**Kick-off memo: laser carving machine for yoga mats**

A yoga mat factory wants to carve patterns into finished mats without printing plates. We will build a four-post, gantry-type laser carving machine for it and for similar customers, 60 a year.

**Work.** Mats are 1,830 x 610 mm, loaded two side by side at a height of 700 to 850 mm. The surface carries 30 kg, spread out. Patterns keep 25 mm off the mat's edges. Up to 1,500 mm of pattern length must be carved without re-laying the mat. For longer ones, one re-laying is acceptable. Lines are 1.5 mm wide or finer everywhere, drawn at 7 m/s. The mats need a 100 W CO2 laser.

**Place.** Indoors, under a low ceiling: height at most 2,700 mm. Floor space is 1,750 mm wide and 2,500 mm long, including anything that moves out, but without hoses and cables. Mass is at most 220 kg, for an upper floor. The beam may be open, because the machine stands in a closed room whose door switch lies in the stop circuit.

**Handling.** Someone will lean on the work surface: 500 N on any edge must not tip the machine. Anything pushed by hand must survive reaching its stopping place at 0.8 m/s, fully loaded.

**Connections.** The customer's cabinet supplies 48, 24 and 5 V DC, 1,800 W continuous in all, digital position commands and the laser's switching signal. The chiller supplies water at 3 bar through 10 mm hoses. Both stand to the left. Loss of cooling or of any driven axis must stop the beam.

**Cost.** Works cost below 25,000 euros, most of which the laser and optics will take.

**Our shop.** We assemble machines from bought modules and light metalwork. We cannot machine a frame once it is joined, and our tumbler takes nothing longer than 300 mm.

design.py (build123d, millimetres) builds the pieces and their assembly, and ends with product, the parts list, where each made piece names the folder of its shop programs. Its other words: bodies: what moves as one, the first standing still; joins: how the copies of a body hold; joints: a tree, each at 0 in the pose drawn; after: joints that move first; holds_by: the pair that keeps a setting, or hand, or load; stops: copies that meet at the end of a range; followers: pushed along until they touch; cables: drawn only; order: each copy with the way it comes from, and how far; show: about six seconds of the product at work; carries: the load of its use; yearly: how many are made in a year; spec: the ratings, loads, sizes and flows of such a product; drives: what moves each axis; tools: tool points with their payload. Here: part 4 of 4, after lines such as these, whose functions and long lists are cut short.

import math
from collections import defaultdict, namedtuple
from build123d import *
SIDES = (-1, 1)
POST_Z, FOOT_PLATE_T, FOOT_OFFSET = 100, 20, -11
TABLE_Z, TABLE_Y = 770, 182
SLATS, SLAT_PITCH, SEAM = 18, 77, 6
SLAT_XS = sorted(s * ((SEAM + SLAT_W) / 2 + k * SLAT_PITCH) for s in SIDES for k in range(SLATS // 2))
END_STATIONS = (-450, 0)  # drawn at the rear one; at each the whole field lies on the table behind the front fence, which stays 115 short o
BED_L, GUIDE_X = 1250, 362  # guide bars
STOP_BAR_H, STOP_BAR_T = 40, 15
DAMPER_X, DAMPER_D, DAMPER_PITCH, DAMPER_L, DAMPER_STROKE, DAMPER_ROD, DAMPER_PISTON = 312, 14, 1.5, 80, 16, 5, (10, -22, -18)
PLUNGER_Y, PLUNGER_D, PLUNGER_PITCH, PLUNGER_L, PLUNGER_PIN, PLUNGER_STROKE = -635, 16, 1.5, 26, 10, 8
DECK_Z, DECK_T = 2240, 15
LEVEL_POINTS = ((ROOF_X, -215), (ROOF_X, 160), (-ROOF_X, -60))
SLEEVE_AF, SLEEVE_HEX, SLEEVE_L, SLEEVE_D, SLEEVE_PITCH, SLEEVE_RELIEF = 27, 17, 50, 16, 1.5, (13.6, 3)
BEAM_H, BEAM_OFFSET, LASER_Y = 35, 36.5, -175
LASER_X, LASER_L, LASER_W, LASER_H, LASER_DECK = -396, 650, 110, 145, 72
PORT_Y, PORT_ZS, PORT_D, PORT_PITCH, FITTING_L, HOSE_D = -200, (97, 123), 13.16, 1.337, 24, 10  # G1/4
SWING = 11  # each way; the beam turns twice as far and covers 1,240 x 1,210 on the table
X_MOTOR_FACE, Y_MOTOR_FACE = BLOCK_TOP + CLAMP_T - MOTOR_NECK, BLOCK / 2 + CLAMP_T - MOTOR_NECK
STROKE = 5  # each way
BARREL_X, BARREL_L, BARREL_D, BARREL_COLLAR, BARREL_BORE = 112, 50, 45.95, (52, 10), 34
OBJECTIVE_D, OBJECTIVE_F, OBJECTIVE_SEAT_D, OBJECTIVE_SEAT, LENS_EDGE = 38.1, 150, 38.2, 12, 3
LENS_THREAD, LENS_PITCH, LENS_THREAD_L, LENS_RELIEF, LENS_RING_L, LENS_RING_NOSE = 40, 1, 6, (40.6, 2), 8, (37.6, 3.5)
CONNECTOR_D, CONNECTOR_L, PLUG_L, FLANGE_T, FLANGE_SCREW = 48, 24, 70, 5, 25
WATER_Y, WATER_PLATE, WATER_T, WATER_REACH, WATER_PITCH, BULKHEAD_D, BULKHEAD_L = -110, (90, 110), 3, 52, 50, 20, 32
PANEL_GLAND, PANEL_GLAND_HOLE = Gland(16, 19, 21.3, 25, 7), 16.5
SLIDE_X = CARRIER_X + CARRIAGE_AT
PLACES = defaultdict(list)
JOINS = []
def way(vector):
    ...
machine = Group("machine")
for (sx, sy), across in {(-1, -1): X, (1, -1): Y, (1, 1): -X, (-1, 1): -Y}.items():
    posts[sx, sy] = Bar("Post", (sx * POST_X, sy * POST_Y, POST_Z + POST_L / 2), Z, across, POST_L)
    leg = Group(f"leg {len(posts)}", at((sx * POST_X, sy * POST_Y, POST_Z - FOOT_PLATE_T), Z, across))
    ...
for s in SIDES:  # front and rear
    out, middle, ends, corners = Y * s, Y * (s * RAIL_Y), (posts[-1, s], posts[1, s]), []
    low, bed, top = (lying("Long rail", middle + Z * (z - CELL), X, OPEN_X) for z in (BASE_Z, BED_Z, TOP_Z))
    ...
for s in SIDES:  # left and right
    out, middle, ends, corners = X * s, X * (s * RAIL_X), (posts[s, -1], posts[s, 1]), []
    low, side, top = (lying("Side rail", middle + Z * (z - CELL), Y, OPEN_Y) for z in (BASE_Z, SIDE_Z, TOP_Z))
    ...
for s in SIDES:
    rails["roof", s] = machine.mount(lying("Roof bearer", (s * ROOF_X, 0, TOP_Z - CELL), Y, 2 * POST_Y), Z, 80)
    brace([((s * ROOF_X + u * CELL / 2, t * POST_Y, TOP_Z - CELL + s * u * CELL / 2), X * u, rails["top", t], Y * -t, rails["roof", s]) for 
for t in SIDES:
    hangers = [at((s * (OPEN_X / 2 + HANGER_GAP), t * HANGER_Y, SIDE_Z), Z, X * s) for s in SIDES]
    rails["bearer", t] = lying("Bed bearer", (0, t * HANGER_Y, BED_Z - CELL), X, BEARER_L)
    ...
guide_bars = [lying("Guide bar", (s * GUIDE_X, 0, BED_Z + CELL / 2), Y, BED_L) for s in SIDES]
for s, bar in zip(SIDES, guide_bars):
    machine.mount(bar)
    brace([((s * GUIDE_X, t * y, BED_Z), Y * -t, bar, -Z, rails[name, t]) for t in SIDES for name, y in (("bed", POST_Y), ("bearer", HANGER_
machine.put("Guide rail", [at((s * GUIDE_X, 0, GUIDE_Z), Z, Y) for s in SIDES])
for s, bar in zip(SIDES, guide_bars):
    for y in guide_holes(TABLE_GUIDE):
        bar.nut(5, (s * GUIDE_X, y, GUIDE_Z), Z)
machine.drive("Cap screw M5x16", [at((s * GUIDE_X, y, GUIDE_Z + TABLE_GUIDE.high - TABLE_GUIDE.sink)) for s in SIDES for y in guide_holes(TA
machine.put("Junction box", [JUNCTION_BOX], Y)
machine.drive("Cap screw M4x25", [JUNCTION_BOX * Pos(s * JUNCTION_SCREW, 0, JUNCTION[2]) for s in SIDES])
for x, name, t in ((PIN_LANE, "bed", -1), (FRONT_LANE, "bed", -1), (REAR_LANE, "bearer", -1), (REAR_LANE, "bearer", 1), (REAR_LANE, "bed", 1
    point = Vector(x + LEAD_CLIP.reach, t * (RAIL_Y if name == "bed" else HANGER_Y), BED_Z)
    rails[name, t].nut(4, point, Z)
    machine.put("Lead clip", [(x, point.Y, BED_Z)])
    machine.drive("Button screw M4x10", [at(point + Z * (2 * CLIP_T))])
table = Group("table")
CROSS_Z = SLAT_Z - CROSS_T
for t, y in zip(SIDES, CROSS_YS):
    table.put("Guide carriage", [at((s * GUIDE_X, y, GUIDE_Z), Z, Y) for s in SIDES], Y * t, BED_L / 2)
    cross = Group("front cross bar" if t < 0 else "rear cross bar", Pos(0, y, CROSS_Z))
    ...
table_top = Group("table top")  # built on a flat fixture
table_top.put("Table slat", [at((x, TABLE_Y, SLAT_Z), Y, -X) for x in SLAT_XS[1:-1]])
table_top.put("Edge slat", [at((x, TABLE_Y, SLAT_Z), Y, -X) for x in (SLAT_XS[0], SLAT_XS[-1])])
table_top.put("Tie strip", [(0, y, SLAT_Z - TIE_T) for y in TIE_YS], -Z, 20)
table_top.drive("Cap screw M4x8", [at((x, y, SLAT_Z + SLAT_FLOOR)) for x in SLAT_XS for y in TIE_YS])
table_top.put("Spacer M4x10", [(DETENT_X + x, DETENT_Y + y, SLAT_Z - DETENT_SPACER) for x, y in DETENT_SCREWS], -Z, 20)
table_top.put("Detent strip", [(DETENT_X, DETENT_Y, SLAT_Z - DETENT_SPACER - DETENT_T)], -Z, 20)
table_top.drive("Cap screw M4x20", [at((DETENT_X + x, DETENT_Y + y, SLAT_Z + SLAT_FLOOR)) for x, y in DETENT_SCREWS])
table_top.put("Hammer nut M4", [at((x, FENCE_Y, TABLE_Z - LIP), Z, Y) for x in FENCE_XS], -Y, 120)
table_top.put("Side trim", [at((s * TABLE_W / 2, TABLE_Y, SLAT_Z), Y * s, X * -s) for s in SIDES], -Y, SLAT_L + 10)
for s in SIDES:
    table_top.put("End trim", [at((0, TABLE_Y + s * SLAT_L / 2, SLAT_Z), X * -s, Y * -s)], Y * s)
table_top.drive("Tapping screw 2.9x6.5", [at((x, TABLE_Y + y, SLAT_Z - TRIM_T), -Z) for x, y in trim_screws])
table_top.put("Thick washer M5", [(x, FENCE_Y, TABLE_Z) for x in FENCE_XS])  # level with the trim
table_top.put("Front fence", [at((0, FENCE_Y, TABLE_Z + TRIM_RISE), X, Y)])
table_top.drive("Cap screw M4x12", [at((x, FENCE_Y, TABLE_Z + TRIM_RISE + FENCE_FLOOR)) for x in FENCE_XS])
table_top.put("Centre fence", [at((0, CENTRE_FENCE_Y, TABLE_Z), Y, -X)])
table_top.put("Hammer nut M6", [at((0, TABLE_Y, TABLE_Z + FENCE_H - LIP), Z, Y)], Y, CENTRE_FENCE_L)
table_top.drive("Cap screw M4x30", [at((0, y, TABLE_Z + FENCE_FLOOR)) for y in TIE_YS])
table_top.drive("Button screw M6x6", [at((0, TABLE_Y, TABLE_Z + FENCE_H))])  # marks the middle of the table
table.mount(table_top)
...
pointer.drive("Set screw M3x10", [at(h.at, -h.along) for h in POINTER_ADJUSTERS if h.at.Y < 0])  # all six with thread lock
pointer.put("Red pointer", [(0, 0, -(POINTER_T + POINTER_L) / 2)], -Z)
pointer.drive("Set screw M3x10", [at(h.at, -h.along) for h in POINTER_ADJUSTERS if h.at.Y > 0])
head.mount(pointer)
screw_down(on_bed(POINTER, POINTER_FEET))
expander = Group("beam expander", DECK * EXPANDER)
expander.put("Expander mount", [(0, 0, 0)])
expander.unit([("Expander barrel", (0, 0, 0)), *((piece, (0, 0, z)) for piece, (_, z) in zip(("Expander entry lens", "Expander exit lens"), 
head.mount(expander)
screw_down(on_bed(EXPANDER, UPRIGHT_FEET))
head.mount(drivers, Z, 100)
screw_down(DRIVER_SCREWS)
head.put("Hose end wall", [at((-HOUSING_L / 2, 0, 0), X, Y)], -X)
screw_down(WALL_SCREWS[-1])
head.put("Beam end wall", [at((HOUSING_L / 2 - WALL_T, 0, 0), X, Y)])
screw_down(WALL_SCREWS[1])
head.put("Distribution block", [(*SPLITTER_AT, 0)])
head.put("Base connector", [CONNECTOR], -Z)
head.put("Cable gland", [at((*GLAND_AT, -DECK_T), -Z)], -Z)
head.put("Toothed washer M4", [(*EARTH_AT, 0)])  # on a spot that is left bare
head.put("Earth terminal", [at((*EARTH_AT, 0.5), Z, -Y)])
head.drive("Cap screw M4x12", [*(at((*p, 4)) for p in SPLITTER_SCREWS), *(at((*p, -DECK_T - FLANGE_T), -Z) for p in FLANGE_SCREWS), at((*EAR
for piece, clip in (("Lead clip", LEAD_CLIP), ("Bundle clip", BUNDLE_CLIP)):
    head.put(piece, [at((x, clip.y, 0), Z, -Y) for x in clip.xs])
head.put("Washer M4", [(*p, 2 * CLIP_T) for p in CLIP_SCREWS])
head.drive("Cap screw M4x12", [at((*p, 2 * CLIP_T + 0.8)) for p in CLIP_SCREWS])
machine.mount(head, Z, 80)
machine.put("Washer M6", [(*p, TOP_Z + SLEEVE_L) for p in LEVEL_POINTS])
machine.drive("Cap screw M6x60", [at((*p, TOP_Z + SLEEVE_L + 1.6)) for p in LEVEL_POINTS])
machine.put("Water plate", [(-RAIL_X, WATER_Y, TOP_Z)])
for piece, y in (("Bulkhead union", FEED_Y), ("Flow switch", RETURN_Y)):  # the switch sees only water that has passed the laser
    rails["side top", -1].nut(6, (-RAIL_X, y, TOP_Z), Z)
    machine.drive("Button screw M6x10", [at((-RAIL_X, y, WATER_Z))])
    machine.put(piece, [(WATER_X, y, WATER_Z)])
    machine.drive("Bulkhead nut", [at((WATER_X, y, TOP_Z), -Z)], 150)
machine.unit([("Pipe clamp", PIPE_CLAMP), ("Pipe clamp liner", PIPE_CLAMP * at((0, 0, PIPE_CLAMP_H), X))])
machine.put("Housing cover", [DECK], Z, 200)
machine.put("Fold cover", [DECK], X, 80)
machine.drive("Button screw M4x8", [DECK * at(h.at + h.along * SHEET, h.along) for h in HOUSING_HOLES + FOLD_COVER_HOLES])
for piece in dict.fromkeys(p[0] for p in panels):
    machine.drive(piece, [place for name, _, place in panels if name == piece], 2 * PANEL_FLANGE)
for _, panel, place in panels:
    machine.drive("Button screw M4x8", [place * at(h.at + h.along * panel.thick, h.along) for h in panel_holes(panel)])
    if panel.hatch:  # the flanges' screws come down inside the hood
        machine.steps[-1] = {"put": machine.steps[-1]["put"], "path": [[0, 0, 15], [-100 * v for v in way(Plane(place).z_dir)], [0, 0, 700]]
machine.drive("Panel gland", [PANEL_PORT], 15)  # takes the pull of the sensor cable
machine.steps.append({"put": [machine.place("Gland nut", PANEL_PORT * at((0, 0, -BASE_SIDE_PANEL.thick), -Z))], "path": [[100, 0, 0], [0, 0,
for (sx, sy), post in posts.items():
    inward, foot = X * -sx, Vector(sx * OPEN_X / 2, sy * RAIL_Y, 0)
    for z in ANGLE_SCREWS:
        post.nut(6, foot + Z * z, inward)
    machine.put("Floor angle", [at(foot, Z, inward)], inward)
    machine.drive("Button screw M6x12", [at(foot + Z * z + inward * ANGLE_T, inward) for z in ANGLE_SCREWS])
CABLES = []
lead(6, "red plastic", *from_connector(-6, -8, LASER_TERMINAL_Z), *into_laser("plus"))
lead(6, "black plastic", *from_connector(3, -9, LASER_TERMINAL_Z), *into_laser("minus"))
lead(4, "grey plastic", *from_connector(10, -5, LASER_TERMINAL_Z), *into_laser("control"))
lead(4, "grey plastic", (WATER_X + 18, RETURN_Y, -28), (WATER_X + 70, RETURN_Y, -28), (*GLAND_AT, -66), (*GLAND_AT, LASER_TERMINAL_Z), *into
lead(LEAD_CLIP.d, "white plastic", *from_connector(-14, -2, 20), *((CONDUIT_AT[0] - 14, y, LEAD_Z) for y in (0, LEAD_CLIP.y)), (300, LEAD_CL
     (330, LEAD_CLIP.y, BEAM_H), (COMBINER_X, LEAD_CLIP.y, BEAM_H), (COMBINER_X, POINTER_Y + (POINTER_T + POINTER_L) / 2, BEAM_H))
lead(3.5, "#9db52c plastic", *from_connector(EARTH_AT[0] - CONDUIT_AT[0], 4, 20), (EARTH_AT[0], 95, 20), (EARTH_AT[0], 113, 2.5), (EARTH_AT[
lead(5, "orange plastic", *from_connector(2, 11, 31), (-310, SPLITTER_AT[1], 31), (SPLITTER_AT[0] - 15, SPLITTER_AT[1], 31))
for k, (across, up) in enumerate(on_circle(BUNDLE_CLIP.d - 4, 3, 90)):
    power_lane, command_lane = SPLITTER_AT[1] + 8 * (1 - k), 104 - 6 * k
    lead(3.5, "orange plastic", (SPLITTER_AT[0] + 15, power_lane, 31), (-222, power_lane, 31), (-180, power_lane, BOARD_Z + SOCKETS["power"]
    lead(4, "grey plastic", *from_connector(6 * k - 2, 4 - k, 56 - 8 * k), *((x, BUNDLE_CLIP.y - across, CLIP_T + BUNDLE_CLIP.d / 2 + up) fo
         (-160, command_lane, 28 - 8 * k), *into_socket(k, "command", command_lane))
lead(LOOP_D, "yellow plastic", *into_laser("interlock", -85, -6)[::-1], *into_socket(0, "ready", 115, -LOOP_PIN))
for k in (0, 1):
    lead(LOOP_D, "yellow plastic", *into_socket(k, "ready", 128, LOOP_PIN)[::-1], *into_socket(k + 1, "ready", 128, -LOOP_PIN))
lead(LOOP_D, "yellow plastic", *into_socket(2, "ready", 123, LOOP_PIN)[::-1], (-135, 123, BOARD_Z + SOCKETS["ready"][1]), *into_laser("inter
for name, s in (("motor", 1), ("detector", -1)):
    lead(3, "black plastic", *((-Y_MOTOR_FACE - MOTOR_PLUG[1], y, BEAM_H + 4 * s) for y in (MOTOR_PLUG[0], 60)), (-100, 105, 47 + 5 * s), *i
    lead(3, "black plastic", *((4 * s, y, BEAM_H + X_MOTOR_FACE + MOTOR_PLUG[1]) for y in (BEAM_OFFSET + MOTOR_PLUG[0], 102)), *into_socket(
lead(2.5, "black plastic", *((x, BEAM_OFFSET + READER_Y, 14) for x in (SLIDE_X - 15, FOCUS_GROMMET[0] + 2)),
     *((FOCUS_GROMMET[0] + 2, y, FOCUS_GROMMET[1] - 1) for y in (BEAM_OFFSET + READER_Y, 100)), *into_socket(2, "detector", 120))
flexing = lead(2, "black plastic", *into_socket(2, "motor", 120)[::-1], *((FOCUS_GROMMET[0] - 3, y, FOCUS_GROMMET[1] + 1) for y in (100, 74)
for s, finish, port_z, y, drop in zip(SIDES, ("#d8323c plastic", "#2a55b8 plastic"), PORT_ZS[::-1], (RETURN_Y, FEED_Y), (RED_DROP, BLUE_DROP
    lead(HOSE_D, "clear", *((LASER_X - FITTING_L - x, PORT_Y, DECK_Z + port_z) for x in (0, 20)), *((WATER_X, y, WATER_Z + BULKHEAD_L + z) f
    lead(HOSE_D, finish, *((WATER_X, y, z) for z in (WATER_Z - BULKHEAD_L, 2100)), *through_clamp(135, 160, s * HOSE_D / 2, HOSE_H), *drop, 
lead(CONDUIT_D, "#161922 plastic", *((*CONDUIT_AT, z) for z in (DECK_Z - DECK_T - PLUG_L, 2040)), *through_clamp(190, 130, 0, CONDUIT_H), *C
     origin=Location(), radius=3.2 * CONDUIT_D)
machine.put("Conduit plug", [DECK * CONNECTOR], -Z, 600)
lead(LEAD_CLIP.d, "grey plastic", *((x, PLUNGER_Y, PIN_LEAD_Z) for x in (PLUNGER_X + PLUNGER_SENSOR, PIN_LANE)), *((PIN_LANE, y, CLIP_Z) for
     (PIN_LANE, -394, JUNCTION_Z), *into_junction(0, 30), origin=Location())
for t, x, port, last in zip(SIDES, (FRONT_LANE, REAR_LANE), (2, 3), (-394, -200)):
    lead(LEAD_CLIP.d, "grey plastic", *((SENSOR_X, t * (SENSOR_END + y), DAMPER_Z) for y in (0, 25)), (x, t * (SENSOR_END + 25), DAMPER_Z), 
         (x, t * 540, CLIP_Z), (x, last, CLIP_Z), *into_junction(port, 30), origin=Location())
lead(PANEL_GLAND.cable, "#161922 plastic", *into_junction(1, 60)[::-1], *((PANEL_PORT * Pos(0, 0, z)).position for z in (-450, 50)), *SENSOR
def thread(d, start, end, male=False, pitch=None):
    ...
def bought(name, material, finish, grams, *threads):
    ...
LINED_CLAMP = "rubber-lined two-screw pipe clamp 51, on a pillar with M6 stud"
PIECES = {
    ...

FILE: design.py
    "Bulkhead union": bought("bulkhead water union M20 x 1.5, 10 mm push-in", "brass", "nickel", 110, thread(BULKHEAD_D, (0, 0, 0), (0, 0, -BULKHEAD_L / 2), True, 1.5)),
    "Bulkhead nut": bought("panel nut M20 x 1.5", "brass", "nickel", 8, thread(BULKHEAD_D, (0, 0, 0), (0, 0, 5), pitch=1.5)),
    "Base connector": bought("keyed circular connector 48, flange socket, 35 poles, 2 x 60 A", "aluminium", "black anodised aluminium", 130,
                             thread(CONNECTOR_D, (0, 0, FLANGE_T), (0, 0, CONNECTOR_L), True, 1.5)),
    "Conduit plug": bought("keyed circular plug 48, 35 poles, with backshell for 42 mm conduit", "aluminium", "black anodised aluminium", 220,
                           thread(CONNECTOR_D, (0, 0, FLANGE_T), (0, 0, CONNECTOR_L), pitch=1.5)),
    "Distribution block": bought("terminal distribution block, 2 poles, 1 in 3 out, 32 A", "pa6", "grey plastic", 60),
    "Earth terminal": bought("crimp ring terminal M4 for protective earth, 2.5 mm2", "copper", "tin", 0.8),
    "Cable gland": {"bought": "GLAND M12"},
    "Lead clip": bought("nylon P-clip for a 3 mm cable, M4", "pa6", "black plastic", 0.5),
    "Bundle clip": bought("nylon P-clip for a 10 mm bundle, M4", "pa6", "black plastic", 0.8),
    "Pipe clamp": bought(LINED_CLAMP, "zinc steel", "zinc steel", 120, thread(6, (0, 0, 0), (0, 0, -7), True)),
    "Pipe clamp liner": bought(LINED_CLAMP, "rubber EPDM", "black rubber", 13),
    "Grommet": {**bought("rubber grommet for a 16 mm hole, 16 x 12, 1.5 mm panel", "rubber", "black rubber", 1.3), "flexible": True},
    "Panel gland": {"bought": "GLAND M16"},
    "Gland nut": bought("nylon panel nut M16 x 1.5", "pa6", "black plastic", 1.3, thread(PANEL_GLAND.thread, (0, 0, 0), (0, 0, 5), pitch=1.5)),
    "Thermal pad": bought("self-adhesive thermal gap pad 14 x 14 x 7", "silicone", "grey rubber", 3),
    "Power socket": bought("keyed connector JST VH, 2 poles, 10 A, header and plug", "pa6", "white plastic", 1.5),
    "Motor socket": bought("keyed connector JST VH, 3 poles, 10 A, header and plug", "pa6", "white plastic", 2),
    "Command socket": bought("keyed connector JST XH, 9 poles, 3 A, header and plug", "pa6", "white plastic", 2.2),
    "Detector socket": bought("keyed connector JST XH, 8 poles, 3 A, header and plug", "pa6", "white plastic", 2),
    "Ready socket": bought("keyed connector JST XH, 2 poles, 3 A, header and plug", "pa6", "white plastic", 0.7),
}
PIECES["Button screw M4x8"]["finish"] = "zinc steel"
PIECES["Foot plate"]["threads"] = [thread(16, (FOOT_OFFSET, FOOT_OFFSET, 0), (FOOT_OFFSET, FOOT_OFFSET, FOOT_PLATE_T))]
PIECES["Stop bar"]["threads"] = [thread(DAMPER_D, (s * DAMPER_X, -STOP_BAR_T / 2, STOP_BAR_H / 2), (s * DAMPER_X, STOP_BAR_T / 2, STOP_BAR_H / 2), pitch=DAMPER_PITCH) for s in SIDES]
PIECES["Optical bed"]["threads"] = [thread(SLEEVE_D, (*p, 0), (*p, -DECK_T), pitch=SLEEVE_PITCH) for p in LEVEL_POINTS]
PIECES["Levelling sleeve"]["threads"] = [thread(SLEEVE_D, (0, 0, SLEEVE_L), (0, 0, SLEEVE_HEX + SLEEVE_RELIEF[1]), True, SLEEVE_PITCH)]
PIECES["Objective barrel"]["threads"] = [thread(LENS_THREAD, (0, 0, 0), (0, 0, -LENS_THREAD_L), pitch=LENS_PITCH)]
PIECES["Lens ring"]["threads"] = [thread(LENS_THREAD, (0, 0, 0), (0, 0, LENS_RING_NOSE[1] - LENS_RING_L), True, LENS_PITCH)]
BEAM_Z = DECK_Z + BEAM_H
DAMPERS = dict(enumerate(PLACES["Damper rod"], 1))


def object_distance(x_scan, y_scan):
    """How far behind the objective the beam must seem to start, to come to a point on the table."""
    slant_x, slant_y = (math.cos(math.radians(2 * angle)) for angle in (x_scan, y_scan))
    throw = BARREL_X + OBJECTIVE_SEAT + (BEAM_OFFSET + (BEAM_Z - TABLE_Z) / slant_y) / slant_x
    return 1 / (1 / OBJECTIVE_F - 1 / throw)


def aim(x_scan, y_scan):
    return {"X scan": x_scan, "Y scan": y_scan, "focus": round(object_distance(x_scan, y_scan) - object_distance(0, 0), 2)}


def shift(station, seconds):
    """The pin is drawn, the table slid and the pin let in again."""
    return [{"move": {"detent": PLUNGER_STROKE}, "seconds": 0.2}, {"move": {**aim(0, 0), "table slide": station}, "seconds": seconds}, {"move": {"detent": 0}, "seconds": 0.2}]


def carve(corners):
    return [{"light": True, "seconds": 0.1}, *({"move": aim(u * SWING, v * SWING), "seconds": 0.25} for u, v in corners), {"light": False, "seconds": 0.1}]


product = {
    "name": "Gantry laser carving machine",
    "yearly": 60,
    "pieces": PIECES,
    "bodies": {"frame": [], "table": table.copies, "index pin": ["Plunger pin-1"], "focus slide": slide,
               "X rotor": rotors["X mirror"], "Y rotor": rotors["Y mirror"], **{f"damper rod {k}": [f"Damper rod-{k}"] for k in DAMPERS}},
    "joins": JOINS,
    "joints": [
        {"name": "table slide", "type": "slide", "on": "frame", "moves": "table", "at": [GUIDE_X, 0, CROSS_Z], "axis": [0, 1, 0], "range": list(END_STATIONS),
         "after": {"detent": PLUNGER_STROKE}, "holds_by": ["Plunger pin-1", "Detent strip-1"]},
        {"name": "detent", "type": "slide", "on": "frame", "moves": "index pin", "at": list(PLUNGER.position), "axis": [0, 0, -1], "range": [0, PLUNGER_STROKE],
         "holds_by": ["Plunger pin-1", "Plunger body-1"]},  # the plunger's own spring, 10 to 30 N, keeps the pin up
        *({"name": f"damper {k}", "type": "slide", "on": "frame", "moves": f"damper rod {k}", "at": list(place.position), "axis": way(-Plane(place).z_dir),
           "range": [-DAMPER_STROKE, 0] if k > 2 else [0, DAMPER_STROKE]} for k, place in DAMPERS.items()),
        {"name": "focus", "type": "slide", "on": "frame", "moves": "focus slide", "at": [SLIDE_X, BEAM_OFFSET, DECK_Z + CARRIER_Z], "axis": [1, 0, 0], "range": [-STROKE, STROKE]},
        {"name": "X scan", "type": "hinge", "on": "frame", "moves": "X rotor", "at": [0, BEAM_OFFSET, BEAM_Z + X_MOTOR_FACE], "axis": [0, 0, 1], "range": [-SWING, SWING]},
        {"name": "Y scan", "type": "hinge", "on": "frame", "moves": "Y rotor", "at": [-Y_MOTOR_FACE, 0, BEAM_Z], "axis": [1, 0, 0], "range": [-SWING, SWING]}],
    "stops": [*({"joint": "table slide", "at": end, "between": [f"Stop block-{k}", f"Damper body-{k}"]} for k, end in zip((1, 3), END_STATIONS)),
              *({"joint": "focus", "at": s * STROKE, "between": ["Lens carrier-1", f"Focus buffer-{k}"]} for k, s in enumerate(SIDES, 1))],
    "followers": [{"joint": f"damper {k}", "between": [f"Damper rod-{k}", f"Stop block-{k}"], "toward": -1} for k in DAMPERS],
    "drives": [{"joint": "X scan", "by": ["Scan motor case-1", "Scan motor rotor-1"], "rated": 0.1, "peak": 0.28, "speed": 600},
               {"joint": "Y scan", "by": ["Scan motor case-2", "Scan motor rotor-2"], "rated": 0.1, "peak": 0.28, "speed": 600},
               {"joint": "focus", "by": ["Voice coil stator-1", "Voice coil-1"], "rated": 10, "peak": 28, "speed": 1000}],
    "tools": [{"on": "Y mirror-1", "at": [0, 0, BEAM_Z], "payload_kg": 0},  # the tool is the beam's spot on the table; this is where the beam leaves the last mirror
              {"on": f"Table slat-{SLATS // 2}", "at": [SLAT_XS[SLATS // 2], TABLE_Y, TABLE_Z], "payload_kg": 30}],  # the mats lie all over the table

    "carries": [{"on": [c for c in table.copies if "slat" in c], "newtons": 300}],
    # Supplies, fuses and marking card stand in the control cabinet, whose stop button drops the 48 V and the 24 V rail through a contactor. No mains reaches the machine.
    # 48 V 35 A, laser supply, fused 40 A: red and black 10 mm2 cores to the laser's terminals.
    # 24 V 12 A peak, scanner supply, fused 6.3 A slow: orange 1.5 mm2 pair to the distribution block, and 0.75 mm2 from there to each servo board (1.25 A rated, 3.5 A peak).
    # 5 V 0.1 A, marking card: white pair to the red pointer.
    # Marking card: a grey XY2-100 lead with its status pair to each servo board, and the grey modulation and shutter lead to the laser.
    # Servo board 1, 2, 3: coil and detector of the Y motor, of the X motor, and voice coil and encoder of the focus, by the black leads.
    # Laser interlock, 24 V 10 mA, from the laser's terminal and back to it: the flow switch (grey pair) and the ready contacts of all three servo boards (four yellow cores) lie in series.
    # A ready contact opens when its board loses power, resets, has not found its zero or lags its command, and the laser stops.
    # 24 V 50 mA, cabinet: pin sensor and both station sensors, by grey leads to the junction box and the black cable. The marking card reads the station,
    # which is the one whose sensor answers; the laser is enabled only while the pin is in.
    # Protective earth: green and yellow, to its own screw in the optical bed.
    # Below the hood the beam is open: the machine works in a closed room, whose door switch lies in the cabinet's stop circuit.
    "cables": CABLES,
    "order": machine.steps,
    "show": [*carve([(-1, -1), (1, -1), (1, 1), (-1, 1)]),
             *shift(END_STATIONS[0], 1.4), *carve([((-1) ** k, k / 2) for k in range(-2, 3)]), *shift(END_STATIONS[1], 1.4)],
    "spec": {"grams": 196000,
             "volts": 48, "watts": 1800,
             # The water runs from the chiller through blue hose, union, laser, flow switch and red hose; only its way through the laser is listed
             "flows": [{"of": "water", "bar": 3, "bore": 6, **{port: [LASER_X - FITTING_L + 3, PORT_Y, DECK_Z + z] for port, z in zip(("in", "out"), PORT_ZS)}}]},
}
